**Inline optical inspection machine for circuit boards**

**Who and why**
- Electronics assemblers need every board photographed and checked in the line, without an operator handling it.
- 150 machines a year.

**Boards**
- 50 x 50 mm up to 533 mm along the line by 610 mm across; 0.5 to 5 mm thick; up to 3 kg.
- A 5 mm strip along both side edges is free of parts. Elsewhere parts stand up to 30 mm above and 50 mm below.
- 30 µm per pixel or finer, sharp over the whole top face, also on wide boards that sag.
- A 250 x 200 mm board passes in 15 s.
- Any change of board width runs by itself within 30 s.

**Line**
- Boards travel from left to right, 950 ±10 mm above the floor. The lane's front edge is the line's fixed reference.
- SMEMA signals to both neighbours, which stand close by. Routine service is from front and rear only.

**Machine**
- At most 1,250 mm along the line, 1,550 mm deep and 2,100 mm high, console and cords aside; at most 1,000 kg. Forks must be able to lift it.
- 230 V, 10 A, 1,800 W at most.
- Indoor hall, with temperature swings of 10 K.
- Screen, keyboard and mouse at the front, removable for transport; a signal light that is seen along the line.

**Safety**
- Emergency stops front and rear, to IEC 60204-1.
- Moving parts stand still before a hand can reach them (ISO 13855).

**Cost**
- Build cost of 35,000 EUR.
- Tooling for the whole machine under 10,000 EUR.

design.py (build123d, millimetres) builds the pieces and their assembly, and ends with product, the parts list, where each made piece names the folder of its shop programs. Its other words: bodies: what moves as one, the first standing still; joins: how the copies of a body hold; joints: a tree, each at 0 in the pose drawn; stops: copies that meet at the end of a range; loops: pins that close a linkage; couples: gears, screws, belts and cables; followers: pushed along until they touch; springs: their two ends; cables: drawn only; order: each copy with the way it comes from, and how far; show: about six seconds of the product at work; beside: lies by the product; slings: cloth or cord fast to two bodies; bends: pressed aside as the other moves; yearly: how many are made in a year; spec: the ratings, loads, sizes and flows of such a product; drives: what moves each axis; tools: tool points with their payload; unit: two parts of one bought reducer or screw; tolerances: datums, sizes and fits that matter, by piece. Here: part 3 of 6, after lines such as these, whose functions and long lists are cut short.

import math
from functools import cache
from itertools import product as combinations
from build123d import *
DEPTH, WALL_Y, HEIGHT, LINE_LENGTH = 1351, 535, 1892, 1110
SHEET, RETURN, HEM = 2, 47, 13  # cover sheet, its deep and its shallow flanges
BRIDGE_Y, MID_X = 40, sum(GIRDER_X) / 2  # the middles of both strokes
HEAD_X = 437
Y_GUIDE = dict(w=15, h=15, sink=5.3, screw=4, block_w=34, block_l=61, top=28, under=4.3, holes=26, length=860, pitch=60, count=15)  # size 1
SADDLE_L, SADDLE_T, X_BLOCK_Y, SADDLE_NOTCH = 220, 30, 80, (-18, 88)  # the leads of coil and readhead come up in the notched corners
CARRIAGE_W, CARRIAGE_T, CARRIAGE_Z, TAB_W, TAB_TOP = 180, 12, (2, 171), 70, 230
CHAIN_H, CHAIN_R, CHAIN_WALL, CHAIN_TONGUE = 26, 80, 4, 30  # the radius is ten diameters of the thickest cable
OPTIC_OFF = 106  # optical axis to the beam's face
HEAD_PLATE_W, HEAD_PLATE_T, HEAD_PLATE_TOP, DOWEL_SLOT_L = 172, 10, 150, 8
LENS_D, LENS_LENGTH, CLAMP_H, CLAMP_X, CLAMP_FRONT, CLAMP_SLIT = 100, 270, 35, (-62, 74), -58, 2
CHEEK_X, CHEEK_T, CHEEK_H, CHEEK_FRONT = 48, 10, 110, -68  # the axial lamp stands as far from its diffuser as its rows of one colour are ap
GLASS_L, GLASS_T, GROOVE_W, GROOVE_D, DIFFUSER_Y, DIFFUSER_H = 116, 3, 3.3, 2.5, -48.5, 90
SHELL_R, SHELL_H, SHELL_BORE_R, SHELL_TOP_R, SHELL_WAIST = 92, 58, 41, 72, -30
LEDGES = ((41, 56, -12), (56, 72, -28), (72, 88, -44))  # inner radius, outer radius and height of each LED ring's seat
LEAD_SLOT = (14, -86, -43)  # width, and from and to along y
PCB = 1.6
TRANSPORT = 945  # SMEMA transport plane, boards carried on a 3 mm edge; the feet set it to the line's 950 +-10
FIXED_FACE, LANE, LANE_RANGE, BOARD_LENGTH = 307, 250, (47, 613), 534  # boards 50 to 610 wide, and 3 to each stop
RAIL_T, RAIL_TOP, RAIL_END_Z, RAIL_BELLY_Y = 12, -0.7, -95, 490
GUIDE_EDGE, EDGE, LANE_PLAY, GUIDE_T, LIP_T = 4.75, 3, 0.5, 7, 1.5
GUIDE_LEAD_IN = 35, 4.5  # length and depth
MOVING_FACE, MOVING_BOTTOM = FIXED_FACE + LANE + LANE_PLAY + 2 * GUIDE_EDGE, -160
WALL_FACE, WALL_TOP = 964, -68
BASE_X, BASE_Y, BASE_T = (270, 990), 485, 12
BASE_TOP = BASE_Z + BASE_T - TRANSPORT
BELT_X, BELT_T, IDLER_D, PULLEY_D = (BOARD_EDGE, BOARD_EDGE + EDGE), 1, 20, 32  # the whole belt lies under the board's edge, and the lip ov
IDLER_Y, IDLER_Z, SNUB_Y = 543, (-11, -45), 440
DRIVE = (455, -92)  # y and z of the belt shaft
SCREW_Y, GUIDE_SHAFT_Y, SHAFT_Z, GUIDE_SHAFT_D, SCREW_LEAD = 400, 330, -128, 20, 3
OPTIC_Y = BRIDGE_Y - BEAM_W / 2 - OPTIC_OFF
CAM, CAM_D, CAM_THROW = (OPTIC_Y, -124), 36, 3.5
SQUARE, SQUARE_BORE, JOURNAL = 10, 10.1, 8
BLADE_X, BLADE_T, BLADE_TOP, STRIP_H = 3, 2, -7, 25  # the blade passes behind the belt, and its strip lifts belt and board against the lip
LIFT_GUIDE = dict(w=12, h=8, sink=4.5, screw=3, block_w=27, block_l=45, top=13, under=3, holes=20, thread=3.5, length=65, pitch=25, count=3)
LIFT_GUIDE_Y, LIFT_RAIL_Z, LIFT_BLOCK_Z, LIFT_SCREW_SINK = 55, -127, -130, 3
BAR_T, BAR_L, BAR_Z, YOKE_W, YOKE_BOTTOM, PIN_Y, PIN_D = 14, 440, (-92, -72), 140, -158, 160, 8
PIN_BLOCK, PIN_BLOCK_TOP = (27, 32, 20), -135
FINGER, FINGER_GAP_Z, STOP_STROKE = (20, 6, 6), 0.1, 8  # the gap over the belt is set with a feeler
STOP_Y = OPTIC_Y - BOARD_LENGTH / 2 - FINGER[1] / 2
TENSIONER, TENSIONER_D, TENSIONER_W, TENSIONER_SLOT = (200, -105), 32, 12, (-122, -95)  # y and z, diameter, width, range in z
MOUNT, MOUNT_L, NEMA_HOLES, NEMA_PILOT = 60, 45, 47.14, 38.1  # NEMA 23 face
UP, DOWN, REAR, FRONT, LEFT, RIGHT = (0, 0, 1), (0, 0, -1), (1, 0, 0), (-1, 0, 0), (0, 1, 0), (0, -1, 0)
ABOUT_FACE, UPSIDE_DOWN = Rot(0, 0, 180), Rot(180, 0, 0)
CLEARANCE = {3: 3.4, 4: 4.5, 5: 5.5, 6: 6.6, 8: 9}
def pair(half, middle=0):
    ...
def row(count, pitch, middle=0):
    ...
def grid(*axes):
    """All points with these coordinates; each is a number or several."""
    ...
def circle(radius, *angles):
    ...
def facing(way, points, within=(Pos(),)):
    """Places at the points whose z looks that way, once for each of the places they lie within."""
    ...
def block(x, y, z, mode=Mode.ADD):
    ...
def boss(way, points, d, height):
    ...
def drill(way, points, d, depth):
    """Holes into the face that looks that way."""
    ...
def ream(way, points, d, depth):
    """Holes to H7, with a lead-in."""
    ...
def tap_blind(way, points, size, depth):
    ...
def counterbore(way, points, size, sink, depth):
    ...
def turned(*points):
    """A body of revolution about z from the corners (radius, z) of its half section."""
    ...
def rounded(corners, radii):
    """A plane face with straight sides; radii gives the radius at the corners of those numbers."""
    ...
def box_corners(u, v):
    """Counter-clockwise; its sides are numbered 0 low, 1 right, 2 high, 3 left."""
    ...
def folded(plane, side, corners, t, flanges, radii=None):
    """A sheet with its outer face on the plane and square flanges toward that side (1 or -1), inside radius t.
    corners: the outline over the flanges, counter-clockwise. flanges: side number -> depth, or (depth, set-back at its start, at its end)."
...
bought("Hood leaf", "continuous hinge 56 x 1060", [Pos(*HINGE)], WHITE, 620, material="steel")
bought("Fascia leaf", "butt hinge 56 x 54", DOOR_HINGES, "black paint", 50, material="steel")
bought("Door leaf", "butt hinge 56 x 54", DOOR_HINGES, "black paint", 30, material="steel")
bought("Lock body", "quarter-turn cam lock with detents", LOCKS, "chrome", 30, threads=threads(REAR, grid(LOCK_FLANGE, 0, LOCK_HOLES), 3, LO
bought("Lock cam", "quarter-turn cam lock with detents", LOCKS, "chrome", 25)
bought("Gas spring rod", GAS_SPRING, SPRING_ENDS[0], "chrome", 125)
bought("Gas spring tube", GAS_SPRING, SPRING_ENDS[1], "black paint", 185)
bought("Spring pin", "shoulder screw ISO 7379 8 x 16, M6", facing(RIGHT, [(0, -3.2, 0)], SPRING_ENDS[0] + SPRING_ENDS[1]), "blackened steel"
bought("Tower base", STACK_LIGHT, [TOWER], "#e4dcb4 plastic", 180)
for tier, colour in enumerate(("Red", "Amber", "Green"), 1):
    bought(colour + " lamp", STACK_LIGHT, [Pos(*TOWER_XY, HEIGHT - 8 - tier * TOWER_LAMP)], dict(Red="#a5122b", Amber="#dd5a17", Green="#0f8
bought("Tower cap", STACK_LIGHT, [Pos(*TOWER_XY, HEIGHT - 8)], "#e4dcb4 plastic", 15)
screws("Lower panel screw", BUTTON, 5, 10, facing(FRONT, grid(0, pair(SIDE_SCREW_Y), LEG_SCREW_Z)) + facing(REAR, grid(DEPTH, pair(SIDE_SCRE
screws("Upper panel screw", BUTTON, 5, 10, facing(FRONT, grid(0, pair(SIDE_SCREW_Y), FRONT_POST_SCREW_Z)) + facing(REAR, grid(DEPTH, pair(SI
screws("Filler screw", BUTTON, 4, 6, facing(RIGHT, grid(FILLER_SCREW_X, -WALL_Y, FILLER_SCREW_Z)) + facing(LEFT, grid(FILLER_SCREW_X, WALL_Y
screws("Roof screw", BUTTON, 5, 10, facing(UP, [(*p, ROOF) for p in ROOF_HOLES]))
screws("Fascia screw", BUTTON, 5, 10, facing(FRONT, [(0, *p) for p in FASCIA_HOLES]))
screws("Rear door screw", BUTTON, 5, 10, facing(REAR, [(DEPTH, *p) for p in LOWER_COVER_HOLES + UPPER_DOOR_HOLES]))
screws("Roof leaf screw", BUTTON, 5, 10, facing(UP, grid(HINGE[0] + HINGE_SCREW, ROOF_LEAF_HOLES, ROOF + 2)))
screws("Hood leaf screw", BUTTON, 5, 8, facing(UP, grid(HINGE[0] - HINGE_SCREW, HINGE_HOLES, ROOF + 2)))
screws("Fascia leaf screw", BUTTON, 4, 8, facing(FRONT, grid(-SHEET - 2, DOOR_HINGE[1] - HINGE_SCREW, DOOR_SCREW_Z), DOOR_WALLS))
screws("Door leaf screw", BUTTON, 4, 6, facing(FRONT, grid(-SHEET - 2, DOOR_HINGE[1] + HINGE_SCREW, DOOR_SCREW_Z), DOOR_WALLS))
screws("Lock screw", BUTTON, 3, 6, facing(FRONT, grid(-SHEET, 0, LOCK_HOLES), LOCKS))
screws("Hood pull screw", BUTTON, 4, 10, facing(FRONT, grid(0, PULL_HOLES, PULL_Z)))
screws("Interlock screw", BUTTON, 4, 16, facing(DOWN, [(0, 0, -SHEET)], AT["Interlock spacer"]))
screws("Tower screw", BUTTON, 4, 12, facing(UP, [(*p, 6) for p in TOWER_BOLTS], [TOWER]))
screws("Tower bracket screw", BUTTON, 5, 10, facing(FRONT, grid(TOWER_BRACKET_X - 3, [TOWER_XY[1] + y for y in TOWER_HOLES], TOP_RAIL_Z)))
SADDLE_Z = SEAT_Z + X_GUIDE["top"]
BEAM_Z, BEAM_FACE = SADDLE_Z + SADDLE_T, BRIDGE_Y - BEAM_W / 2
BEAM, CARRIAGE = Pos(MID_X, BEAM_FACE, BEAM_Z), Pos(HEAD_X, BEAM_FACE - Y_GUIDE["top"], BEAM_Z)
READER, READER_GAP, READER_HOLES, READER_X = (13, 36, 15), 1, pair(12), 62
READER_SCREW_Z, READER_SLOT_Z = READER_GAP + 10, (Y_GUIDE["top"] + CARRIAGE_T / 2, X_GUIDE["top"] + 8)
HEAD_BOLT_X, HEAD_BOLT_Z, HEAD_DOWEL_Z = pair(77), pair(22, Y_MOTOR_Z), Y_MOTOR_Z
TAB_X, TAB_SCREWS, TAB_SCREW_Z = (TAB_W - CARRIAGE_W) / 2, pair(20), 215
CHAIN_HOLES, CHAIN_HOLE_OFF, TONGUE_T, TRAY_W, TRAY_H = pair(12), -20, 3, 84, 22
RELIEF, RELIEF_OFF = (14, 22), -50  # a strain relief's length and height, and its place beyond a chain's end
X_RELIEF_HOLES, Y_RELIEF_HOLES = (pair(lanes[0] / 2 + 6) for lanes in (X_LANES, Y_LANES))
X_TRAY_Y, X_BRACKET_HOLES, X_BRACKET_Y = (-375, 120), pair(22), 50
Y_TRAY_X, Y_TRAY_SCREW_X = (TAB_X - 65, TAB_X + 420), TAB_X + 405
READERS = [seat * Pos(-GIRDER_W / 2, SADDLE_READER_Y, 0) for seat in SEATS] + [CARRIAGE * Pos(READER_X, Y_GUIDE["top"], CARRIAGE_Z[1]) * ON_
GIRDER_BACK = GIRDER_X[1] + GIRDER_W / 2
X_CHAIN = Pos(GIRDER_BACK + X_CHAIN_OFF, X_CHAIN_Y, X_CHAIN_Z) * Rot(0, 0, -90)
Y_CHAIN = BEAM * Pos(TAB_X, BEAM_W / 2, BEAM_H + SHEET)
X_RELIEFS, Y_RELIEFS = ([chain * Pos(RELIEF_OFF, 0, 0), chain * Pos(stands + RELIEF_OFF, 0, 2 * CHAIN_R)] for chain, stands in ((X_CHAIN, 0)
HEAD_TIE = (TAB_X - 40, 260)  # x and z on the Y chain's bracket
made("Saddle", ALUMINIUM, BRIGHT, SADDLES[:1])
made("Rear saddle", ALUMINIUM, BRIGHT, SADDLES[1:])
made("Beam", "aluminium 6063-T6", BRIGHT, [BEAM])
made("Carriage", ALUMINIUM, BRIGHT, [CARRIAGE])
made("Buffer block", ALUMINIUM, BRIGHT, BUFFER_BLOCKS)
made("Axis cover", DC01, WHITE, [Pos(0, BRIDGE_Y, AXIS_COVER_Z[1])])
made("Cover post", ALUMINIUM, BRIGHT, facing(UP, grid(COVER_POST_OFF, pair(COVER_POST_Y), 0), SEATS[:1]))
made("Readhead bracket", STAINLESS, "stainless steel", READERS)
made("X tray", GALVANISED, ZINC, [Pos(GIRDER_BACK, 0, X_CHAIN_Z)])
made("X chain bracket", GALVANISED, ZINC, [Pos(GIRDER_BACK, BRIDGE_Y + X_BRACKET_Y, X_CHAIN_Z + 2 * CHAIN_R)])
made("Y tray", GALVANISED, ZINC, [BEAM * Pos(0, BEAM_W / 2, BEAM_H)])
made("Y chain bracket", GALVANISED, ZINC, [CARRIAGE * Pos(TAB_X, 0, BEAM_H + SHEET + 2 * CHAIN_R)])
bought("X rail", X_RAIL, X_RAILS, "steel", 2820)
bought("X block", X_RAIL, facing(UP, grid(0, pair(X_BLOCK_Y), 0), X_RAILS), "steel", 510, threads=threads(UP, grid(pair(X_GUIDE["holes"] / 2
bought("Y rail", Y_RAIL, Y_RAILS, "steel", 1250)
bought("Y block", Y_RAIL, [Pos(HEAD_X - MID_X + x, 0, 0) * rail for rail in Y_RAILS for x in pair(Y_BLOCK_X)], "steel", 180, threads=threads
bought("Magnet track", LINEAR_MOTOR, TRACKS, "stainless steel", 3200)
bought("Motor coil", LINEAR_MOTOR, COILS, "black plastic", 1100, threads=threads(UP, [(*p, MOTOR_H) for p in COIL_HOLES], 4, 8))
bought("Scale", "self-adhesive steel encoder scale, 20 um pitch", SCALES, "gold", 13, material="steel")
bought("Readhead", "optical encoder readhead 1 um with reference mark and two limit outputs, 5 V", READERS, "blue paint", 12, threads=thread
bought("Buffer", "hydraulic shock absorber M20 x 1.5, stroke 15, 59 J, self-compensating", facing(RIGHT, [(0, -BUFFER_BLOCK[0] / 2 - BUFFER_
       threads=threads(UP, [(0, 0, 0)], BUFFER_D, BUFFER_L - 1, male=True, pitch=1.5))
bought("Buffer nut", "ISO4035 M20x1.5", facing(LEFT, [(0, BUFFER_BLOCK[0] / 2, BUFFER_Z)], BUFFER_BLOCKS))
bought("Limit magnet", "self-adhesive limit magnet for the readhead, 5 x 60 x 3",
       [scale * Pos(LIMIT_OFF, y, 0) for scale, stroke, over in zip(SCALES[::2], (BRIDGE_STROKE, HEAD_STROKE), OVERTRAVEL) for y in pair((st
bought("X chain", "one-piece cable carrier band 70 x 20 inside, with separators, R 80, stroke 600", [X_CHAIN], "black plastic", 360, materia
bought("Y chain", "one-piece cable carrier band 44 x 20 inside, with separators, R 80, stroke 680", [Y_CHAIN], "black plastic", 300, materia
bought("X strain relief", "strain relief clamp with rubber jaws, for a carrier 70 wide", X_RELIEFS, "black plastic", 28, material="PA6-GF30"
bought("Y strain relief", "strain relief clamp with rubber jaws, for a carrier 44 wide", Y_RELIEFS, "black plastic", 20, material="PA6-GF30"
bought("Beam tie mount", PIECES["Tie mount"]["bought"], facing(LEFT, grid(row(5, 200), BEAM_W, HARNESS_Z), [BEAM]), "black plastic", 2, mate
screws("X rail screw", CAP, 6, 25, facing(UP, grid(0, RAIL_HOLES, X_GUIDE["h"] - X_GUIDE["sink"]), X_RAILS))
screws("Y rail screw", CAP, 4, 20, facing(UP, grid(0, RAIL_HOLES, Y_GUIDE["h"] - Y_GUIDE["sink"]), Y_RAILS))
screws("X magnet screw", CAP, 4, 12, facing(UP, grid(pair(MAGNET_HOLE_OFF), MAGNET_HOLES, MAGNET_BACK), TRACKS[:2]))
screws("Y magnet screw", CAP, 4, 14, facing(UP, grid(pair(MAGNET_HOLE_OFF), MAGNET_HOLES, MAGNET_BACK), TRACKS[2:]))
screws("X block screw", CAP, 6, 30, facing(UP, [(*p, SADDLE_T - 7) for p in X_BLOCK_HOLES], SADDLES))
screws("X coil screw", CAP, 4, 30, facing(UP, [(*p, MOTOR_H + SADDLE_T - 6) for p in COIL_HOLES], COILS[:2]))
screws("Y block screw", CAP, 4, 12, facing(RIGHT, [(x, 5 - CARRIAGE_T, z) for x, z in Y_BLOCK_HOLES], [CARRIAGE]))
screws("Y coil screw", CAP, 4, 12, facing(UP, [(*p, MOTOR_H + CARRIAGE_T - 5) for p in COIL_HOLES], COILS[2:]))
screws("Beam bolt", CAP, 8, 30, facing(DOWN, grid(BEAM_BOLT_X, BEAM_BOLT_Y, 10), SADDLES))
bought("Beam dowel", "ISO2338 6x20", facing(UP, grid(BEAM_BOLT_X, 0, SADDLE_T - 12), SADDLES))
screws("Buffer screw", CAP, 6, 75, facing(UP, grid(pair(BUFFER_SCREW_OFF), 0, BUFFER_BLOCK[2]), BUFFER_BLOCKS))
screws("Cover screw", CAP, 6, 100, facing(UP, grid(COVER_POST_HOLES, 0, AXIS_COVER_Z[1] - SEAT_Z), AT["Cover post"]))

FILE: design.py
screws("Readhead screw", CAP, 3, 8, facing(FRONT, grid(-3, READER_HOLES, READER_SCREW_Z), READERS))
screws("Readhead bracket screw", CAP, 3, 8, facing(FRONT, grid(-3, READER_HOLES, READER_SLOT_Z[1]), READERS[:2]) + facing(FRONT, grid(-3, READER_HOLES, READER_SLOT_Z[0]), READERS[2:]))
screws("X tray screw", CAP, 5, 10, facing(REAR, grid(GIRDER_BACK + SHEET, X_TRAY_HOLES, X_TRAY_Z)))
screws("Y tray screw", BUTTON, 4, 10, facing(UP, grid(Y_TRAY_SCREW_X - TAB_X, CHAIN_HOLES, 0), [Y_CHAIN]))
screws("X bracket screw", CAP, 5, 12, facing(REAR, grid(GIRDER_BACK + 3, [BRIDGE_Y + X_BRACKET_Y + y for y in X_BRACKET_HOLES], SADDLE_Z + SADDLE_T / 2)))
screws("Y bracket screw", CAP, 5, 12, facing(LEFT, grid([TAB_X + x for x in TAB_SCREWS], 3, TAB_SCREW_Z), [CARRIAGE]))
screws("X chain screw", BUTTON, 4, 8, facing(UP, [(CHAIN_HOLE_OFF, y, z + TONGUE_T) for z in (0, 2 * CHAIN_R) for y in CHAIN_HOLES], [X_CHAIN]))
screws("Y chain screw", BUTTON, 4, 12, facing(UP, grid(CHAIN_HOLE_OFF, CHAIN_HOLES, TONGUE_T), [Y_CHAIN]))
screws("Head chain screw", BUTTON, 4, 8, facing(UP, grid(HEAD_X - MID_X + CHAIN_HOLE_OFF, CHAIN_HOLES, 2 * CHAIN_R + TONGUE_T), [Y_CHAIN]))
clinch_nuts("Chain nut", 4, facing(DOWN, [(0, 0, -TONGUE_T - SHEET)], AT["X chain screw"][:2]) + facing(DOWN, [(0, 0, -TONGUE_T - 3)], AT["X chain screw"][2:] + AT["Head chain screw"]))
screws("Relief screw", CAP, 4, 30, facing(UP, grid(0, X_RELIEF_HOLES, RELIEF[1]), X_RELIEFS) + facing(UP, grid(0, Y_RELIEF_HOLES, RELIEF[1]), Y_RELIEFS))
clinch_nuts("Relief nut", 4, facing(DOWN, [(0, 0, -RELIEF[1] - SHEET)], AT["Relief screw"][:2]) + facing(DOWN, [(0, 0, -RELIEF[1] - 3)], AT["Relief screw"][2:4] + AT["Relief screw"][6:]))


# ================================================================ camera head, drawn about the optical axis, level with the beam's underside
HEAD = Pos(HEAD_X, OPTIC_Y, BEAM_Z)
HEAD_BACK = OPTIC_OFF - Y_GUIDE["top"] - CARRIAGE_T
HEAD_FACE, CHEEK_MID = HEAD_BACK - HEAD_PLATE_T, CHEEK_X + CHEEK_T / 2
CHEEK_BACK_Z, CHEEK_FRONT_Z, CHEEK_FOOT_Y = (40, 75), (15, 100), pair(32)
CLAMP_BOLTS, PINCH_X, PINCH_Y = grid(pair(48), pair(9, CHEEK_H + CLAMP_H / 2)), 63, -34
LAMP_PLATE_T, LAMP_BOARD, LAMP_HOLES, LAMP_PLUG = 4, (88, 88), grid(pair(39), pair(39)), (0, -38)
STROBE_BOARD, STROBE_HOLES, STROBE_LIFT = (96, 80), grid(pair(43), pair(35)), 8
STROBE_AT = (2, CHEEK_H / 2)  # y, z on the front cheek
STROBE_INLET, STROBE_OUTLETS = (0, 30), grid(36, row(4, 13))  # outlets: outer, middle and inner ring, axial lamp
RING_STRINGS = dict(zip(LEDGES, (3, 4, 5)))  # strings of six LEDs in each colour; a screw stands between each two


def ring_screws(ledge, z):
    count = RING_STRINGS[ledge]
    return [(*p, z) for p in circle(sum(ledge[:2]) / 2, *row(count, 360 / count, 90))]


def ring_plug(inner, outer, _):
    """On the back of a ring, in the shell's slot."""
    return 0, -(inner + outer) / 2


@cache
def make_head_plate():
    """One dowel places it, and the other, in a slot, turns it square."""
    with BuildPart() as plate:
        with BuildSketch(Plane.XZ):
            with Locations((0, (CARRIAGE_Z[0] + HEAD_PLATE_TOP) / 2)):
                RectangleRounded(HEAD_PLATE_W, HEAD_PLATE_TOP - CARRIAGE_Z[0], 8)
            with Locations((HEAD_BOLT_X[1], HEAD_DOWEL_Z)):
                SlotOverall(DOWEL_SLOT_L, 6, mode=Mode.SUBTRACT)
        extrude(amount=HEAD_PLATE_T)
        counterbore(LEFT, grid(pair(CHEEK_MID), 0, CHEEK_BACK_Z), 4, 5, HEAD_PLATE_T)
        counterbore(LEFT, [(x, 0, z) for x, z in CLAMP_BOLTS], 5, 6, HEAD_PLATE_T)
        drill(LEFT, grid(HEAD_BOLT_X, 0, HEAD_BOLT_Z), CLEARANCE[5], HEAD_PLATE_T)
        ream(LEFT, [(HEAD_BOLT_X[0], 0, HEAD_DOWEL_Z)], 6, HEAD_PLATE_T)
    return plate.part


def lens_clamp_outline():
    (back, lug), slope = CLAMP_X, PINCH_Y - CLAMP_FRONT
    corners = [(back, CLAMP_FRONT), (LENS_D / 2 + 2 - slope, CLAMP_FRONT), (LENS_D / 2 + 2, PINCH_Y), (lug, PINCH_Y), (lug, HEAD_FACE), (back, HEAD_FACE)]
    return rounded(corners, {0: 3, 1: 10, 2: 10, 3: 3, 4: 3, 5: 3})


@cache
def make_lens_clamp():
    with BuildPart() as clamp:
        extrude(lens_clamp_outline(), amount=CLAMP_H)
        ream(UP, [(0, 0, CLAMP_H)], LENS_D, CLAMP_H)
        block((0, CLAMP_X[1]), pair(CLAMP_SLIT / 2), (0, CLAMP_H), Mode.SUBTRACT)
        tap_blind(LEFT, [(x, HEAD_FACE, z - CHEEK_H) for x, z in CLAMP_BOLTS], 5, 12)
        drill(RIGHT, [(PINCH_X, PINCH_Y, CLAMP_H / 2)], CLEARANCE[5], -PINCH_Y)
        tap_blind(RIGHT, [(PINCH_X, CLAMP_SLIT / 2, CLAMP_H / 2)], 5, 12)
    return clamp.part


def splitter_cheek(side):
    """Drawn from its inner face; side is the way along x that it lies."""
    with BuildPart() as cheek:
        block((0, side * CHEEK_T), (CHEEK_FRONT, HEAD_FACE), (0, CHEEK_H))
        with BuildSketch(Plane.YZ):
            with Locations((0, CHEEK_H / 2)):
                SlotCenterToCenter(GLASS_L - 1, GROOVE_W, rotation=-45)
            with Locations((DIFFUSER_Y, CHEEK_H / 2)):
                SlotCenterToCenter(DIFFUSER_H - 1, GROOVE_W, rotation=90)
        extrude(amount=side * GROOVE_D, mode=Mode.SUBTRACT)
        tap_blind(LEFT, grid(side * CHEEK_T / 2, HEAD_FACE, CHEEK_BACK_Z), 4, 9)
        tap_blind(DOWN, grid(side * CHEEK_T / 2, CHEEK_FOOT_Y, 0), 4, 11)
        tap_blind(RIGHT, grid(side * (CHEEK_T / 2 + 1), CHEEK_FRONT, CHEEK_FRONT_Z), 3, 7)
        if side < 0:
            tap_blind(FRONT, [(-CHEEK_T, STROBE_AT[0] + y, STROBE_AT[1] + z) for y, z in STROBE_HOLES], 3, 5)
    return cheek.part


@cache
def make_front_splitter_cheek():
    return splitter_cheek(-1)


@cache
def make_rear_splitter_cheek():
    return splitter_cheek(1)


@cache
def make_splitter_glass():
    with BuildPart() as glass:
        Box(2 * (CHEEK_X + GROOVE_D) - 0.4, GLASS_L, GLASS_T)
    return glass.part


@cache
def make_diffuser():
    with BuildPart() as pane:
        with BuildSketch():
            RectangleRounded(2 * (CHEEK_X + GROOVE_D) - 0.6, DIFFUSER_H, 1)
        extrude(amount=GLASS_T / 2, both=True)
    return pane.part


@cache
def make_lamp_plate():
    with BuildPart() as plate:
        with BuildSketch():
            RectangleRounded(2 * (CHEEK_X + CHEEK_T), CHEEK_H - 1, 3)
            with Locations(LAMP_PLUG):
                RectangleRounded(18, 12, 3, mode=Mode.SUBTRACT)
        extrude(amount=-LAMP_PLATE_T)
        drill(UP, grid(pair(CHEEK_MID + 1), [z - CHEEK_H / 2 for z in CHEEK_FRONT_Z], 0), CLEARANCE[3], LAMP_PLATE_T)
        drill(UP, [(*p, 0) for p in LAMP_HOLES], 3, LAMP_PLATE_T)
    return plate.part


def lead_slot():
    return rounded(box_corners(pair(LEAD_SLOT[0] / 2), LEAD_SLOT[1:]), dict.fromkeys(range(4), 5.5))


@cache
def make_light_shell():
    steps = [corner for inner, outer, z in LEDGES for corner in ((inner, z), (outer, z))]
    with BuildPart() as shell:
        turned((SHELL_BORE_R, 0), *steps, (LEDGES[-1][1], -SHELL_H), (SHELL_R, -SHELL_H), (SHELL_R, SHELL_WAIST), (SHELL_TOP_R, 0))
        extrude(lead_slot(), amount=SHELL_H, dir=DOWN, mode=Mode.SUBTRACT)
        counterbore(DOWN, grid(pair(CHEEK_MID), CHEEK_FOOT_Y, LEDGES[1][2]), 4, 7, -LEDGES[1][2])
        for ledge in LEDGES:
            tap_blind(DOWN, ring_screws(ledge, ledge[2]), 3, 7.5)
    return shell.part


def led_ring(ledge):
    inner, outer, _ = ledge
    with BuildPart() as board:
        with BuildSketch():
            Circle(outer - 0.5)
            Circle(inner, mode=Mode.SUBTRACT)
        extrude(amount=PCB)
        drill(UP, ring_screws(ledge, PCB), 3.2, PCB)
    return board.part


def plain_board(size, holes):
    with BuildPart() as board:
        with BuildSketch():
            RectangleRounded(*size, 2)
        extrude(amount=PCB)
        drill(UP, [(*p, PCB) for p in holes], 3.2, PCB)
    return board.part


@cache
def make_inner_led_ring():
    return led_ring(LEDGES[0])


@cache
def make_middle_led_ring():
    return led_ring(LEDGES[1])


@cache
def make_outer_led_ring():
    return led_ring(LEDGES[2])


@cache
def make_axial_lamp():
    return plain_board(LAMP_BOARD, LAMP_HOLES)


@cache
def make_strobe_driver():
    return plain_board(STROBE_BOARD, STROBE_HOLES)


@cache
def make_lens():
    """Field 61.1 along the line by 44.9, at a working distance of 209; M42 x 1 camera mount."""
    r = LENS_D / 2
    with BuildPart() as lens:
        turned((0, 4), (r - 6, 4), (r - 6, 0), (r, 0), (r, 140), (r - 3, 143), (r - 3, 155), (28, 220), (28, 240), (25, 240), (25, LENS_LENGTH), (21, LENS_LENGTH), (21, LENS_LENGTH + 5), (0, LENS_LENGTH + 5))
    return lens.part


@cache
def make_camera():
    with BuildPart() as camera:
        with BuildSketch():
            RectangleRounded(62, 62, 6)
        extrude(amount=52)
        drill(DOWN, [(0, 0, 0)], 42, 8)
        block(pair(15), (8, 18), (52, 58))  # Camera Link socket, with jack screws
        boss(UP, [(0, -13, 52)], 11, 6)  # locking socket for supply and trigger
    return camera.part


@cache
def make_board_spacer():
    with BuildPart() as spacer:
        with BuildSketch():
            RegularPolygon(2.75, 6, major_radius=False)
        extrude(amount=STROBE_LIFT)
        drill(UP, [(0, 0, STROBE_LIFT)], 3, 6)
        boss(DOWN, [(0, 0, 0)], 3, 4)
    return spacer.part

LAMP = HEAD * Plane((0, CHEEK_FRONT, CHEEK_H / 2), x_dir=FRONT, z_dir=LEFT).location
STROBE = HEAD * Plane((-CHEEK_X - CHEEK_T - STROBE_LIFT, *STROBE_AT), x_dir=RIGHT, z_dir=FRONT).location
RINGS = [HEAD * Pos(0, 0, z) * Rot(0, 180, 0) for _, _, z in LEDGES]
made("Head plate", ALUMINIUM, BLACK, [HEAD * Pos(0, HEAD_BACK, 0)])
made("Lens clamp", ALUMINIUM, BLACK, [HEAD * Pos(0, 0, CHEEK_H)])
made("Front splitter cheek", ALUMINIUM, BLACK, [HEAD * Pos(-CHEEK_X, 0, 0)])
made("Rear splitter cheek", ALUMINIUM, BLACK, [HEAD * Pos(CHEEK_X, 0, 0)])
made("Diffuser", "acrylic", "white plastic", [HEAD * Pos(0, DIFFUSER_Y, CHEEK_H / 2) * Rot(90, 0, 0)])
made("Lamp plate", ALUMINIUM, BLACK, [LAMP])
made("Light shell", ALUMINIUM, BLACK, [HEAD])
made("Inner LED ring", "FR4", "white plastic", RINGS[:1])
made("Middle LED ring", "FR4", "white plastic", RINGS[1:2])
made("Outer LED ring", "FR4", "white plastic", RINGS[2:])
made("Axial lamp", "FR4", "white plastic", [LAMP])
made("Strobe driver", "FR4", "green plastic", [STROBE])
bought("Splitter glass", "plate beam splitter 50:50, 100 x 116 x 3", [HEAD * Pos(0, 0, CHEEK_H / 2) * Rot(-45, 0, 0)], "clear", 88, material="glass")  # bedded in silicone
bought("Lens", "telecentric lens 0.28 x, barrel 100, M42 x 1", [HEAD * Pos(0, 0, CHEEK_H)], "black paint", 2600, threads=threads(UP, [(0, 0, LENS_LENGTH + 5)], 42, 5, male=True, pitch=1))
bought("Camera", "camera 2352 x 1728, Camera Link, with its own socket for 24 V 6 W and trigger", [HEAD * Pos(0, 0, CHEEK_H + LENS_LENGTH)], "#27447a paint", 300, threads=threads(DOWN, [(0, 0, 0)], 42, 8, pitch=1))
bought("Board spacer", "hexagon spacer M3 x 8, male and female", facing(UP, [(*p, -STROBE_LIFT) for p in STROBE_HOLES], [STROBE]), "brass", 1.5, threads=threads(UP, [(0, 0, STROBE_LIFT)], 3, 6) + threads(UP, [(0, 0, 0)], 3, 4, male=True))
bought("Head dowel", "ISO2338 6x20", facing(RIGHT, grid(HEAD_BOLT_X, -1, HEAD_DOWEL_Z), [CARRIAGE]))
bought("Head tie mount", PIECES["Tie mount"]["bought"], facing(LEFT, [(HEAD_TIE[0], 3, HEAD_TIE[1])], [CARRIAGE]) + facing(RIGHT, [(HEAD_TIE[0], 0, HEAD_TIE[1])], [CARRIAGE]) + facing(FRONT, [(-31, 0, 30)], AT["Camera"]),
       "black plastic", 2, material="PA6")
screws("Head bolt", CAP, 5, 20, facing(RIGHT, grid(HEAD_BOLT_X, HEAD_FACE, HEAD_BOLT_Z), [HEAD]))
screws("Cheek screw", CAP, 4, 12, facing(LEFT, grid(pair(CHEEK_MID), HEAD_BACK - 5, CHEEK_BACK_Z), [HEAD]))
screws("Clamp bolt", CAP, 5, 14, facing(LEFT, [(x, HEAD_BACK - 6, z) for x, z in CLAMP_BOLTS], [HEAD]))
screws("Pinch screw", CAP, 5, 45, facing(RIGHT, [(PINCH_X, PINCH_Y, CHEEK_H + CLAMP_H / 2)], [HEAD]))
screws("Shell screw", CAP, 4, 30, facing(DOWN, grid(pair(CHEEK_MID), CHEEK_FOOT_Y, LEDGES[1][2] + 7), [HEAD]))
screws("Ring screw", BUTTON, 3, 8, [at for ring, ledge in zip(RINGS, LEDGES) for at in facing(UP, ring_screws(ledge, PCB), [ring])])
screws("Lamp screw", BUTTON, 3, 5, facing(UP, [(*p, PCB) for p in LAMP_HOLES], [LAMP]))
screws("Lamp plate screw", BUTTON, 3, 10, facing(RIGHT, grid(pair(CHEEK_MID + 1), CHEEK_FRONT - LAMP_PLATE_T, CHEEK_FRONT_Z), [HEAD]))
screws("Strobe screw", BUTTON, 3, 6, facing(UP, [(*p, PCB) for p in STROBE_HOLES], [STROBE]))


# ================================================================ conveyor
# The pieces of a rail are drawn from its inner face at the transport plane, with x toward the lane. The rear rail is the front one's mirror image.
FIXED, MOVING, WALL = Pos(FIXED_FACE, 0, TRANSPORT), Pos(MOVING_FACE, 0, TRANSPORT), Pos(WALL_FACE, 0, TRANSPORT)
RAIL_SIDES = ((FIXED, 1), (MOVING, -1))
END_Y = LINE_LENGTH / 2
SNUB = (SNUB_Y, IDLER_Z[1] - IDLER_D - BELT_T)
IDLERS = grid(pair(IDLER_Y), IDLER_Z) + [SNUB]
IDLER_SHIM, IDLER_BORE, IDLER_START, IDLER_RIM, PULLEY_RIM = 2.5, 10.5, 2.7, 0.8, 1.5
BELT_GROOVE, FLANGE_T = (BELT_X[0] - 0.1, BELT_X[1] + 0.1), 0.6  # idlers and pulleys have a flange on each side; parts under a board keep 4 from its edge, where SMEMA allows 5
LEAD_SCREWS, GUIDE_SHAFTS = grid(pair(SCREW_Y), SHAFT_Z), grid(pair(GUIDE_SHAFT_Y), SHAFT_Z)
MOTOR_AXES = (DRIVE, LEAD_SCREWS[0], CAM)
BUSHING_HOLES, NUT_HOLES = circle(21.5, 45, 135, 225, 315), circle(16, 45, 135, 225, 315)
MOTOR_HOLES = grid(pair(NEMA_HOLES / 2), pair(NEMA_HOLES / 2))
FOOT_SCREW_Y = (-470, -215, 0, 215, 470)
BED_T_RAIL, BED_Z, BED_SCREW_Y, STRIP_L = BELT_X[1], (-15, -BELT_T), (-510, -410, 180, 345, 510), BOARD_LENGTH - 4
BED_END, BED_GAP = IDLER_Y - IDLER_D / 2 - 3, pair(STRIP_L / 2 + 3, CAM[0])  # the clamp's strip lies in the gap
LIP_L, LIP_SCREW_Y = BOARD_LENGTH + 70, (STOP_Y - 14, *row(5, 125, OPTIC_Y))
GUIDE_SCREW_Y = (-525, -460, *LIP_SCREW_Y, 270, 400, 525)
FINGER_GAP = pair(FINGER[1] / 2 + 0.2, STOP_Y)
BAR_X, BLADE_SPACER = LIFT_GUIDE["top"], LIFT_GUIDE["top"] - BLADE_X - BLADE_T
PIN_X, PIN_AT_Y, PIN_BLOCK_HOLES = BAR_X + BAR_T / 2, pair(PIN_Y, CAM[0]), pair(10)
LIFT_RAIL_HOLES, LIFT_BLOCK_HOLES = row(LIFT_GUIDE["count"], LIFT_GUIDE["pitch"]), pair(LIFT_GUIDE["holes"] / 2)
LIFT_BAR_HOLES = [(y + a, LIFT_BLOCK_Z + b) for y, a, b in grid(pair(LIFT_GUIDE_Y), LIFT_BLOCK_HOLES, LIFT_BLOCK_HOLES)]
BLADE_SCREW_Y, BLADE_SCREW_Z = (-200, -120, -40, 40, 120, 200), sum(BAR_Z) / 2
STRIP_SCREW_Y, STRIP_SCREW_Z = row(5, 120), -16
CAM_WINDOW, BLADE_LIFT = 25, RAIL_TOP - BLADE_TOP  # with no board the blade stops under the guide as the belt reaches the lip; the eccentric lets go 1.2 beyond the thinnest board
FLAG_Z, FLAG_SWITCH_R = 13.5, 19.5  # in the clamp motor's mount, two switches see a screw head on the coupling pass at 1.5
HOME_SWITCH, HOME_SWITCH_OUT, SWITCH_L = (0, SHAFT_Z), 20, 36
SENSOR, SENSOR_Z, SENSOR_HOLE_X, SENSOR_FOOT_Y = (31, 11, 20), -85, pair(12.7, 28), (11, 18)
SENSOR_STATIONS = [FIXED * Pos(0, END_Y - 13, SENSOR_Z) * UPSIDE_DOWN, FIXED * Pos(0, STOP_Y + 18, SENSOR_Z), FIXED * Pos(0, 13 - END_Y, SENSOR_Z)]  # entry, stop, exit
SENSOR_SCREW_Y = [(at * Pos(0, y, 0)).position.Y for at in SENSOR_STATIONS for y in SENSOR_FOOT_Y]
FINGER_X, FINGER_Z = GUIDE_EDGE - 0.75, FINGER_GAP_Z + FINGER[2] / 2
FINGER_NOTCH = [(STOP_Y + y, RAIL_TOP - drop) for y, drop in ((9, 0), (4.5, 1.5), (-4.5, 1.5), (-9, 0))]
SOLENOID, SOLENOID_FACE, SOLENOID_HOLES, SOLENOID_FOOT = (40, 20, 16), FINGER_X - FINGER[0] - 3, (-30, -12), (pair(8), -25)
BEARING_GRIP, BOND_GAP = 0.012, 0.03  # seats to k5 and N7; the thin idlers, the square shafts and the support's bushings take retaining compound instead
RETAINERS = [(y + k, z) for y, z in (DRIVE, CAM) for k in pair(15.5)]  # to change the belts, the drive shaft draws back 50 with its bearing; they then lift off toward the lane
FLAT, FLAT_L, CIRCLIP = 0.5, 12, (19, 1.3, 1.2)  # under set screws; DIN 471 for 20: groove, its width, ring
SHAFT_SOCKET, COUPLING = 4, (25, 28)
SHAFT_FRONT = FIXED_FACE - RAIL_T - MOUNT_L + 23  # where the driven shafts end, 2 short of the motors'
CLAMP_SPRING = dict(wire=1.3, outer=13, active_coils=15, free_length=80, fitted_length=BAR_Z[0] - PIN_BLOCK_TOP)  # 35 to 45 N each


def across(x, points):
    return [(x, *p) for p in points]


def around(centres, pattern):
    return [(y + a, z + b) for y, z in centres for a, b in pattern]


def on_rails(x, points, outward=False):
    """Places x from the inner face of both rails, looking into the lane or out of it."""
    return [at for rail, side in RAIL_SIDES for at in facing((-side if outward else side, 0, 0), across(side * x, points), [rail])]


def flat_on_rails(x, thickness):
    """Places for a flat piece that is drawn from x = 0 to its thickness."""
    return [FIXED * Pos(x, 0, 0), MOVING * Pos(-x - thickness, 0, 0)]


def bearing_seat(way, points, number, through, play=-BEARING_GRIP):
    _, _, outside, width = BEARINGS[number]
    ream(way, points, outside + play, width)
    drill(way, points, through, RAIL_T)


def upright_slots(x, centres, travel, size, depth):
    with BuildSketch(Plane.YZ.offset(x)) as slots:
        with Locations(*centres):
            SlotCenterToCenter(travel, CLEARANCE[size], rotation=90)
    extrude(slots.sketch, amount=depth, mode=Mode.SUBTRACT)


def rail_outline(bottom, notch):
    right = [(RAIL_BELLY_Y, bottom), (RAIL_BELLY_Y, RAIL_END_Z), (END_Y, RAIL_END_Z), (END_Y, RAIL_TOP)]
    return rounded(right + notch + [(-y, z) for y, z in reversed(right)], {0: 4, 1: 10, 2: 4, -3: 4, -2: 10, -1: 4} | ({5: 7, 6: 7} if notch else {}))


def rail_plate(side, bottom, notch):
    lane = (side, 0, 0)
    extrude(Plane.YZ * rail_outline(bottom, notch), amount=RAIL_T, dir=(-side, 0, 0))
    bearing_seat(lane, across(0, (DRIVE, CAM)), 6804, 29)
    drill(lane, across(0, IDLERS), 4, RAIL_T)
    drill(lane, grid(0, BED_SCREW_Y, sum(BED_Z) / 2), CLEARANCE[3], RAIL_T)
    drill(lane, grid(0, pair(LIFT_GUIDE_Y, CAM[0]), [LIFT_RAIL_Z + z for z in LIFT_RAIL_HOLES]), 3, RAIL_T)
    drill(lane, [(0, y + k, PIN_BLOCK_TOP - PIN_BLOCK[2] / 2) for y, k in grid(PIN_AT_Y, PIN_BLOCK_HOLES)], CLEARANCE[5], RAIL_T)
    tap_blind(UP, grid(-side * RAIL_T / 2, GUIDE_SCREW_Y, RAIL_TOP), 4, 11)


@cache
def make_fixed_rail():
    with BuildPart() as rail:
        rail_plate(1, BASE_TOP, FINGER_NOTCH)
        bearing_seat(REAR, across(0, LEAD_SCREWS), 608, 18)
        ream(REAR, across(0, GUIDE_SHAFTS), GUIDE_SHAFT_D, SHAFT_SOCKET)
        drill(REAR, across(0, GUIDE_SHAFTS), CLEARANCE[8], RAIL_T)
        drill(REAR, across(0, around(MOTOR_AXES, MOTOR_HOLES) + grid([STOP_Y + y for y in SOLENOID_FOOT[0]], SOLENOID_FOOT[1])), 5, RAIL_T)
        drill(REAR, grid(0, SENSOR_SCREW_Y, SENSOR_Z), CLEARANCE[3], RAIL_T)
        tap_blind(DOWN, grid(-RAIL_T / 2, FOOT_SCREW_Y, BASE_TOP), 6, 13)
    return rail.part


@cache
def make_moving_rail():
    with BuildPart() as rail:
        rail_plate(-1, MOVING_BOTTOM, [])
        ream(FRONT, across(0, GUIDE_SHAFTS), 32, RAIL_T)
        drill(FRONT, across(0, LEAD_SCREWS), 22.5, RAIL_T)
        drill(FRONT, across(0, around(GUIDE_SHAFTS, BUSHING_HOLES)), 5, RAIL_T)
        drill(FRONT, across(0, around(LEAD_SCREWS, NUT_HOLES)), 4, RAIL_T)
    return rail.part


@cache
def make_rear_wall():
    with BuildPart() as wall:
        extrude(Plane.YZ * rounded(box_corners(pair(RAIL_BELLY_Y), (BASE_TOP, WALL_TOP)), {0: 4, 1: 4, 2: 10, 3: 10}), amount=RAIL_T, dir=REAR)
        bearing_seat(FRONT, across(0, LEAD_SCREWS), 608, 18)
        bearing_seat(REAR, across(RAIL_T, (DRIVE, CAM)), 608, 18, play=BOND_GAP)
        drill(REAR, across(RAIL_T, RETAINERS), 4, RAIL_T)
        upright_slots(0, [(TENSIONER[0], sum(TENSIONER_SLOT) / 2)], TENSIONER_SLOT[1] - TENSIONER_SLOT[0], 8, RAIL_T)
        ream(FRONT, across(0, GUIDE_SHAFTS), GUIDE_SHAFT_D, SHAFT_SOCKET)
        drill(FRONT, across(0, GUIDE_SHAFTS), CLEARANCE[8], RAIL_T)
        drill(FRONT, across(0, [HOME_SWITCH]), 8, RAIL_T)
        tap_blind(DOWN, grid(RAIL_T / 2, FOOT_SCREW_Y, BASE_TOP), 6, 13)
    return wall.part


FOOT_SCREWS = grid((FIXED_FACE - RAIL_T / 2, WALL_FACE + RAIL_T / 2), FOOT_SCREW_Y)


@cache
def make_conveyor_base():
    middle = sum(BASE_X) / 2
    with BuildPart() as base:
        with BuildSketch():
            RectangleRounded(BASE_X[1] - BASE_X[0], 2 * BASE_Y, 10)
            with Locations(*grid(5, pair(230))):
                RectangleRounded(530, 390, 25, mode=Mode.SUBTRACT)
        extrude(amount=BASE_T)
        counterbore(UP, [(x - middle, y, BASE_T) for x, y in BASE_BOLTS], 6, 6.5, BASE_T)
        ream(DOWN, [(x - middle, y, 0) for x, y in BASE_DOWELS], 6, BASE_T)
        counterbore(DOWN, [(x - middle, y, 0) for x, y in FOOT_SCREWS], 6, 7, BASE_T)
    return base.part


@cache
def make_relieved_pin():
    """Its upper half bears only across the line, so that it turns the base square and lets it grow."""
    with BuildPart() as pin:
        add(make_dowel(6, 16))
        with BuildSketch(Plane.XY.offset(7)):
            Circle(4)
            Polygon((4, 0), (0, 2.6), (-4, 0), (0, -2.6), align=None, mode=Mode.SUBTRACT)
        extrude(amount=9, mode=Mode.SUBTRACT)
    return pin.part


def belt_bed(start, end):
    with BuildPart() as bed:
        block((0, BED_T_RAIL), (start, end), BED_Z)
        drill(FRONT, grid(0, [y for y in BED_SCREW_Y if start < y < end], sum(BED_Z) / 2), 3, BED_T_RAIL)
    return bed.part


@cache
def make_belt_bed():
    return belt_bed(BED_GAP[1], BED_END)


@cache
def make_short_belt_bed():
    return belt_bed(-BED_END, BED_GAP[0])


def edge_guide(start, end):
    """It reaches down beside the belt and steers the board's edge; its lead-in at the end of the line clears the idler's flange."""
    lead = math.copysign(GUIDE_LEAD_IN[0], end)
    with BuildPart() as guide:
        with BuildSketch():
            with BuildLine():
                Polyline((-RAIL_T, start), (GUIDE_EDGE, start), (GUIDE_EDGE, end - lead), (GUIDE_EDGE - GUIDE_LEAD_IN[1], end), (-RAIL_T, end), close=True)
            make_face()
        extrude(amount=GUIDE_T / 2, both=True)
        drill(UP, grid(-RAIL_T / 2, [y for y in GUIDE_SCREW_Y if min(start, end) < y < max(start, end)], GUIDE_T / 2), CLEARANCE[4], GUIDE_T)
    return guide.part


@cache
def make_long_guide():
    return edge_guide(FINGER_GAP[1], END_Y)


@cache
def make_short_guide():
    return edge_guide(FINGER_GAP[0], -END_Y)


@cache
def make_clamp_lip():
    with BuildPart() as lip:
        with BuildSketch():
            add(rounded(box_corners((-RAIL_T, BELT_X[1]), pair(LIP_L / 2, OPTIC_Y)), dict.fromkeys(range(4), 3)))
            with Locations(*grid(-RAIL_T / 2, LIP_SCREW_Y)):
                Circle(CLEARANCE[4] / 2, mode=Mode.SUBTRACT)
        extrude(amount=LIP_T / 2, both=True)
    return lip.part


@cache
def make_clamp_blade():
    right = [(BAR_L / 2, BAR_Z[0]), (BAR_L / 2, -60), (STRIP_L / 2, -30), (STRIP_L / 2, BLADE_TOP)]
    with BuildPart() as blade:
        with BuildSketch(Plane.YZ):
            add(rounded(right + [(-y, z) for y, z in reversed(right)], dict.fromkeys(range(8), 3)))
            with Locations(*grid(BLADE_SCREW_Y, BLADE_SCREW_Z), *grid(STRIP_SCREW_Y, STRIP_SCREW_Z)):
                Circle(CLEARANCE[3] / 2, mode=Mode.SUBTRACT)
        extrude(amount=BLADE_T)
    return blade.part


@cache
def make_clamp_strip():
    """Lowered, it is the middle of the belt's bed; the belt bends over its round ends as it rises."""
    with BuildPart() as strip:
        extrude(Plane.YZ * rounded(box_corners(pair(STRIP_L / 2), (-BELT_T - STRIP_H, -BELT_T)), {0: 3, 1: 3, 2: 8, 3: 8}), amount=EDGE, dir=REAR)
        drill(FRONT, grid(0, STRIP_SCREW_Y, STRIP_SCREW_Z), 3, EDGE)
    return strip.part


def lift_bar_outline():
    right = [(YOKE_W / 2, YOKE_BOTTOM), (YOKE_W / 2, BAR_Z[0]), (BAR_L / 2, BAR_Z[0]), (BAR_L / 2, BAR_Z[1])]
    with BuildSketch() as outline:
        add(rounded(right + [(-y, z) for y, z in reversed(right)], {0: 4, 1: 10, 2: 3, 3: 3, 4: 3, 5: 3, 6: 10, 7: 4}))
        add(rounded(box_corners(pair(CAM_WINDOW), (CAM[1] - CAM_THROW - CAM_D / 2, BAR_Z[0])), dict.fromkeys(range(4), 7)), mode=Mode.SUBTRACT)
    return outline.face()


@cache
def make_lift_bar():
    """The springs press the floor of its window up against the eccentric. Two preloaded ball guides keep it level: a short board at the stop tips it by under 0.1 mm over the board's length."""
    with BuildPart() as bar:
        extrude(Plane.YZ * lift_bar_outline(), amount=BAR_T, dir=REAR)
        drill(FRONT, grid(0, BLADE_SCREW_Y, BLADE_SCREW_Z), 3, BAR_T)
        counterbore(REAR, across(BAR_T, LIFT_BAR_HOLES), 3, LIFT_SCREW_SINK, BAR_T)
        drill(UP, grid(BAR_T / 2, pair(PIN_Y), BAR_Z[1]), CLEARANCE[PIN_D], BAR_Z[1] - BAR_Z[0])  # the pins only guide the springs
    return bar.part


@cache
def make_pin_block():
    depth, width, height = PIN_BLOCK
    with BuildPart() as seat:
        block((0, depth), pair(width / 2), (-height, 0))
        ream(UP, [(PIN_X, 0, 0)], PIN_D, height)
        tap_blind(FRONT, grid(0, PIN_BLOCK_HOLES, -height / 2), 5, 11)
    return seat.part


@cache
def make_clamp_spring():
    return make_ring(CLAMP_SPRING["outer"] - 2 * CLAMP_SPRING["wire"], CLAMP_SPRING["outer"], CLAMP_SPRING["fitted_length"])


def finish_hub(length):
    """The groove for the circlip behind the bearing, and the square bore."""
    with Locations((0, 0, -BEARINGS[6804][3] - CIRCLIP[1])):
        add(make_ring(CIRCLIP[0], 2 * HUB_SHOULDER, CIRCLIP[1]), mode=Mode.SUBTRACT)
    with BuildSketch(Plane.XY.offset(-HUB_L)) as bore:
        Rectangle(SQUARE_BORE, SQUARE_BORE)
    extrude(bore.sketch, amount=HUB_L + length, mode=Mode.SUBTRACT)


HUB_L, HUB_R, HUB_SHOULDER = 10, (BEARINGS[6804][0] + BEARING_GRIP) / 2, 11.5
HUB = [(HUB_R - 0.5, -HUB_L), (HUB_R, 0.5 - HUB_L), (HUB_R, 0), (HUB_SHOULDER, 0)]
CAM_FACE = (BAR_X + 2, BAR_X + BAR_T - 2)


def flanged_rim(r, rim, start):
    """The corners of a wheel's rim with the belt's groove, from start to its lane side."""
    near, far = BELT_GROOVE
    return [(r + rim, start), (r + rim, near), (r, near), (r, far), (r + rim, far), (r + rim, far + FLANGE_T)]


@cache
def make_drive_pulley():
    """Its square bore slides along the shaft as the lane's width changes."""
    end = BELT_GROOVE[1] + FLANGE_T
    with BuildPart() as pulley:
        turned((0, -HUB_L), *HUB, (HUB_SHOULDER, IDLER_START), *flanged_rim(PULLEY_D / 2, PULLEY_RIM, IDLER_START), (0, end))
        finish_hub(end)
    return pulley.part

@cache
def make_eccentric():
    with BuildPart() as cam:
        turned((0, -HUB_L), *HUB, (HUB_SHOULDER, CAM_FACE[0]), (0, CAM_FACE[0]))
        boss(UP, [(CAM_THROW, 0, CAM_FACE[0])], CAM_D, CAM_FACE[1] - CAM_FACE[0])
        finish_hub(CAM_FACE[1])
    return cam.part


@cache
def make_circlip():
    root, _, thickness = CIRCLIP
    with BuildPart() as clip:
        turned(*box_corners((root / 2, root / 2 + 2.3), (0, thickness)))
        block((0, root), pair(1), (0, thickness), Mode.SUBTRACT)
    return clip.part


@cache
def make_idler():
    bore, floor = (BEARINGS[624][2] + BOND_GAP) / 2, IDLER_SHIM + BEARINGS[624][3]
    with BuildPart() as idler:
        turned((bore + 0.3, IDLER_START), *flanged_rim(IDLER_D / 2, IDLER_RIM, IDLER_START), (IDLER_BORE / 2, BELT_GROOVE[1] + FLANGE_T), (IDLER_BORE / 2, floor), (bore, floor), (bore, IDLER_START + 0.3))
    return idler.part


@cache
def make_idler_screw():
    with BuildPart() as screw:
        turned((0, -16), (1.6, -16), (2, -15.6), (2, 0), (3.4, 0), (3.4, 1.4), (0, 1.4))
        with BuildSketch(Plane.XY.offset(1.4)):
            RegularPolygon(1, 6, major_radius=False)
        extrude(amount=-1.5, mode=Mode.SUBTRACT)
    return screw.part


def belt_loop(wheels, thickness, width):
    with BuildPart() as belt:
        with BuildSketch(Plane.YZ):
            add(band([(y, z, r if r > 0 else r - thickness) for y, z, r in wheels], thickness))
            add(band([(y, z, r if r > 0 else r - thickness) for y, z, r in wheels], 0), mode=Mode.SUBTRACT)
        extrude(amount=width)
    return belt.part


@cache
def make_edge_belt():
    r, (top, low) = IDLER_D / 2, IDLER_Z
    return belt_loop([(IDLER_Y, top, r), (-IDLER_Y, top, r), (-IDLER_Y, low, r), (*SNUB, -r), (*DRIVE, PULLEY_D / 2), (IDLER_Y, low, r)], BELT_T, BELT_X[1] - BELT_X[0])


TIMING_D, TIMING_X = 30.7, RAIL_T + 2  # HTD 5M, 20 teeth
PULLEY_SET, COUPLING_SET, COLLAR_SET = ([(-11, 0, 16)], 4, 8), (grid(-COUPLING[0] / 2, 0, pair(9.5, COUPLING[1] / 2)), 4, 9.5), ([(-16, 0, 7)], 6, 7)  # holes for set screws: places, size, depth
FLAG_SET = [(0, -COUPLING[0] / 2, COUPLING_SET[0][1][2])], 4, 9.5


@cache
def make_width_belt():
    return belt_loop([*((y, z, TIMING_D / 2) for y, z in LEAD_SCREWS), (*TENSIONER, -TENSIONER_D / 2)], 2, 9)


@cache
def make_tension_stud():
    low, high = pair(TENSIONER_W / 2 + 0.1, TIMING_X - RAIL_T + TENSIONER_W / 2)
    with BuildPart() as stud:
        turned((0, -RAIL_T - 10), (4, -RAIL_T - 10), (4, 0), (8, 0), (8, low), (5, low), (5, high), (7, high), (7, high + 3), (0, high + 3))
        with BuildSketch(Plane.XY.offset(high + 3)):
            RegularPolygon(2.5, 6, major_radius=False)
        extrude(amount=-5, mode=Mode.SUBTRACT)
    return stud.part


@cache
def make_width_pulley():
    r = TIMING_D / 2
    with BuildPart() as pulley:
        turned((4, 0), (r + 3, 0), (r + 3, 1), (r, 1), (r, 11), (r + 3, 11), (r + 3, 12), (11, 12), (11, 20), (4, 20))
        drill(FRONT, *PULLEY_SET)
    return pulley.part


SQUARE_FROM, SHAFT_SPAN = FIXED_FACE - RAIL_T - 4 - SHAFT_FRONT, WALL_FACE - SHAFT_FRONT
SQUARE_TO = SHAFT_SPAN + RAIL_T - BEARINGS[608][3]


def shaft_flat(start, side=-1):
    block((side * (JOURNAL / 2 - FLAT), side * JOURNAL), pair(JOURNAL), (start, start + FLAT_L), Mode.SUBTRACT)


def journal(start, end, lead, r=JOURNAL / 2):
    """A round end of a shaft, with its lead-in at start (-1) or at end (1)."""
    turned(*([(0, start), (r, start), (r, end - 0.5), (r - 0.5, end), (0, end)] if lead > 0 else [(0, start), (r - 0.5, start), (r, start + 0.5), (r, end), (0, end)]))


@cache
def make_square_shaft():
    with BuildPart() as shaft:
        block(pair(SQUARE / 2), pair(SQUARE / 2), (SQUARE_FROM, SQUARE_TO))
        journal(0, SQUARE_FROM, -1)
        journal(SQUARE_TO, SHAFT_SPAN + RAIL_T + 1, 1, (JOURNAL - BOND_GAP) / 2)
        shaft_flat(0)
    return shaft.part


@cache
def make_lead_screw():
    with BuildPart() as screw:
        boss(UP, [(0, 0, FIXED_FACE - SHAFT_FRONT)], 12, WALL_FACE - FIXED_FACE)
        journal(0, FIXED_FACE - SHAFT_FRONT, -1)
        journal(SHAFT_SPAN, SHAFT_SPAN + TIMING_X + 21, 1)
        shaft_flat(0)
        shaft_flat(SHAFT_SPAN + TIMING_X + 21 - FLAT_L)
    return screw.part


def flanged(bore, body, length, flange, thickness, holes, size):
    """A sleeve that hangs from its flange, which stands on z = 0."""
    with BuildPart() as sleeve:
        turned((bore / 2, thickness), (bore / 2, thickness - length), (body / 2 - 0.5, thickness - length), (body / 2, thickness - length + 0.5), (body / 2, 0), (flange / 2, 0), (flange / 2, thickness))
        drill(UP, [(*p, thickness) for p in holes], CLEARANCE[size], thickness)
    return sleeve.part


@cache
def make_lead_nut():
    return flanged(12.1, 22, 30, 42, 6, NUT_HOLES, 4)


@cache
def make_ball_bushing():
    return flanged(GUIDE_SHAFT_D + 0.04, 32, 42, 54, 8, BUSHING_HOLES, 5)


@cache
def make_guide_shaft():
    length, r = WALL_FACE - FIXED_FACE + 2 * SHAFT_SOCKET, GUIDE_SHAFT_D / 2
    with BuildPart() as shaft:
        turned((0, 0), (r - 0.5, 0), (r, 0.5), (r, length - 0.5), (r - 0.5, length), (0, length))
        tap_blind(DOWN, [(0, 0, 0)], 8, 16)
        tap_blind(UP, [(0, 0, length)], 8, 16)
    return shaft.part


@cache
def make_motor_mount():
    with BuildPart() as mount:
        with BuildSketch():
            RectangleRounded(MOUNT, MOUNT, 5)
            with Locations(*MOTOR_HOLES):
                Circle(CLEARANCE[5] / 2, mode=Mode.SUBTRACT)
        extrude(amount=MOUNT_L)
        ream(UP, [(0, 0, MOUNT_L)], NEMA_PILOT + 0.1, MOUNT_L)
        drill(REAR, [(MOUNT / 2, 0, MOUNT_L / 2)], 24, MOUNT / 2)  # the key reaches the coupling's screws here
        for way in (LEFT, RIGHT):
            drill(way, [(0, way[1] * MOUNT / 2, FLAG_Z)], 8, MOUNT / 2)
    return mount.part


def motor_flange():
    """NEMA 23 flange on z = 0, pilot and shaft toward -z."""
    with BuildSketch() as flange:
        RectangleRounded(56.4, 56.4, 4)
    extrude(flange.sketch, amount=5)
    boss(DOWN, [(0, 0, 0)], NEMA_PILOT, 1.6)
    drill(UP, [(*p, 5) for p in MOTOR_HOLES], 5.2, 5)


@cache
def make_stepper():
    with BuildPart() as motor:
        motor_flange()
        with BuildSketch(Plane.XY.offset(5)):
            Rectangle(56.4, 56.4)
            with Locations(*grid(pair(25), pair(25))):
                RectangleRounded(13, 13, 4, mode=Mode.SUBTRACT)
        extrude(amount=51)
        drill(DOWN, [(0, 0, -1.6)], JOURNAL + 0.06, 50)
    return motor.part


@cache
def make_gearmotor():
    with BuildPart() as motor:
        motor_flange()
        turned((0, 5), (26, 5), (26, 30), (21, 30), (21, 64), (19, 66), (0, 66))
        drill(DOWN, [(0, 0, -1.6)], JOURNAL + 0.06, 50)
    return motor.part


@cache
def make_motor_shaft():
    with BuildPart() as shaft:
        journal(-21, 48.3, -1)
        shaft_flat(-21, 1)
    return shaft.part


@cache
def make_coupling():
    d, length = COUPLING
    with BuildPart() as coupling:
        turned((4, 0), (d / 2, 0), (d / 2, 9), (d / 2 - 1.5, 9), (d / 2 - 1.5, length - 9), (d / 2, length - 9), (d / 2, length), (4, length))
        drill(FRONT, *COUPLING_SET)
        drill(RIGHT, *FLAG_SET)
    return coupling.part


@cache
def make_stop_collar():
    with BuildPart() as collar:
        turned(*box_corners((GUIDE_SHAFT_D / 2, 16), (0, 14)))
        drill(FRONT, *COLLAR_SET)
    return collar.part


@cache
def make_proximity_switch():
    """M8 x 1 barrel, drawn from its sensing face."""
    with BuildPart() as switch:
        turned((0, 0), (3.5, 0), (4, -0.5), (4, -SWITCH_L), (2.5, -SWITCH_L), (2.5, -SWITCH_L - 4), (0, -SWITCH_L - 4))
    return switch.part


@cache
def make_sensor_bracket():
    with BuildPart() as bracket:
        folded(Plane.YZ, 1, box_corners((0, 22), pair(SENSOR[2] / 2)), 3, {3: 46})
        drill(FRONT, grid(0, SENSOR_FOOT_Y, 0), 3, 3)
        drill(RIGHT, grid(SENSOR_HOLE_X, 0, 0), 3, 3)
    return bracket.part


@cache
def make_board_sensor():
    length, width, height = SENSOR
    with BuildPart() as sensor:
        block(pair(length / 2, sum(SENSOR_HOLE_X) / 2), (-width, 0), pair(height / 2))
        chamfer(sensor.edges().filter_by(Axis.Y), 1.5)
        drill(LEFT, grid(SENSOR_HOLE_X, 0, 0), 3.2, width)
    return sensor.part


@cache
def make_solenoid_bracket():
    shelf = FINGER_Z - SOLENOID[2] / 2
    with BuildPart() as bracket:
        folded(Plane.XY.offset(shelf), -1, box_corners((SOLENOID_FACE - SOLENOID[0], -RAIL_T), pair(15)), SHEET, {1: shelf - SOLENOID_FOOT[1] + 9}, {0: 3, 3: 3})
        drill(UP, grid([SOLENOID_FACE + x for x in SOLENOID_HOLES], 0, shelf), CLEARANCE[3], SHEET)
        upright_slots(-RAIL_T, grid(*SOLENOID_FOOT), 2, 5, -SHEET)
    return bracket.part


@cache
def make_solenoid():
    length, width, height = SOLENOID
    with BuildPart() as frame:
        block((-length, 0), pair(width / 2), pair(height / 2))
        drill(REAR, [(0, 0, 0)], 4.1, length)
        drill(DOWN, grid(SOLENOID_HOLES, 0, -height / 2), 3, 5)
    return frame.part


@cache
def make_plunger():
    tail = -SOLENOID[0] - STOP_STROKE
    with BuildPart() as plunger:
        turned((0, tail - 2), (5, tail - 2), (5, tail), (2, tail), (2, 0), (2.7, 0), (2.7, 3), (1.5, 3), (1.5, 9), (0, 9))
    return plunger.part
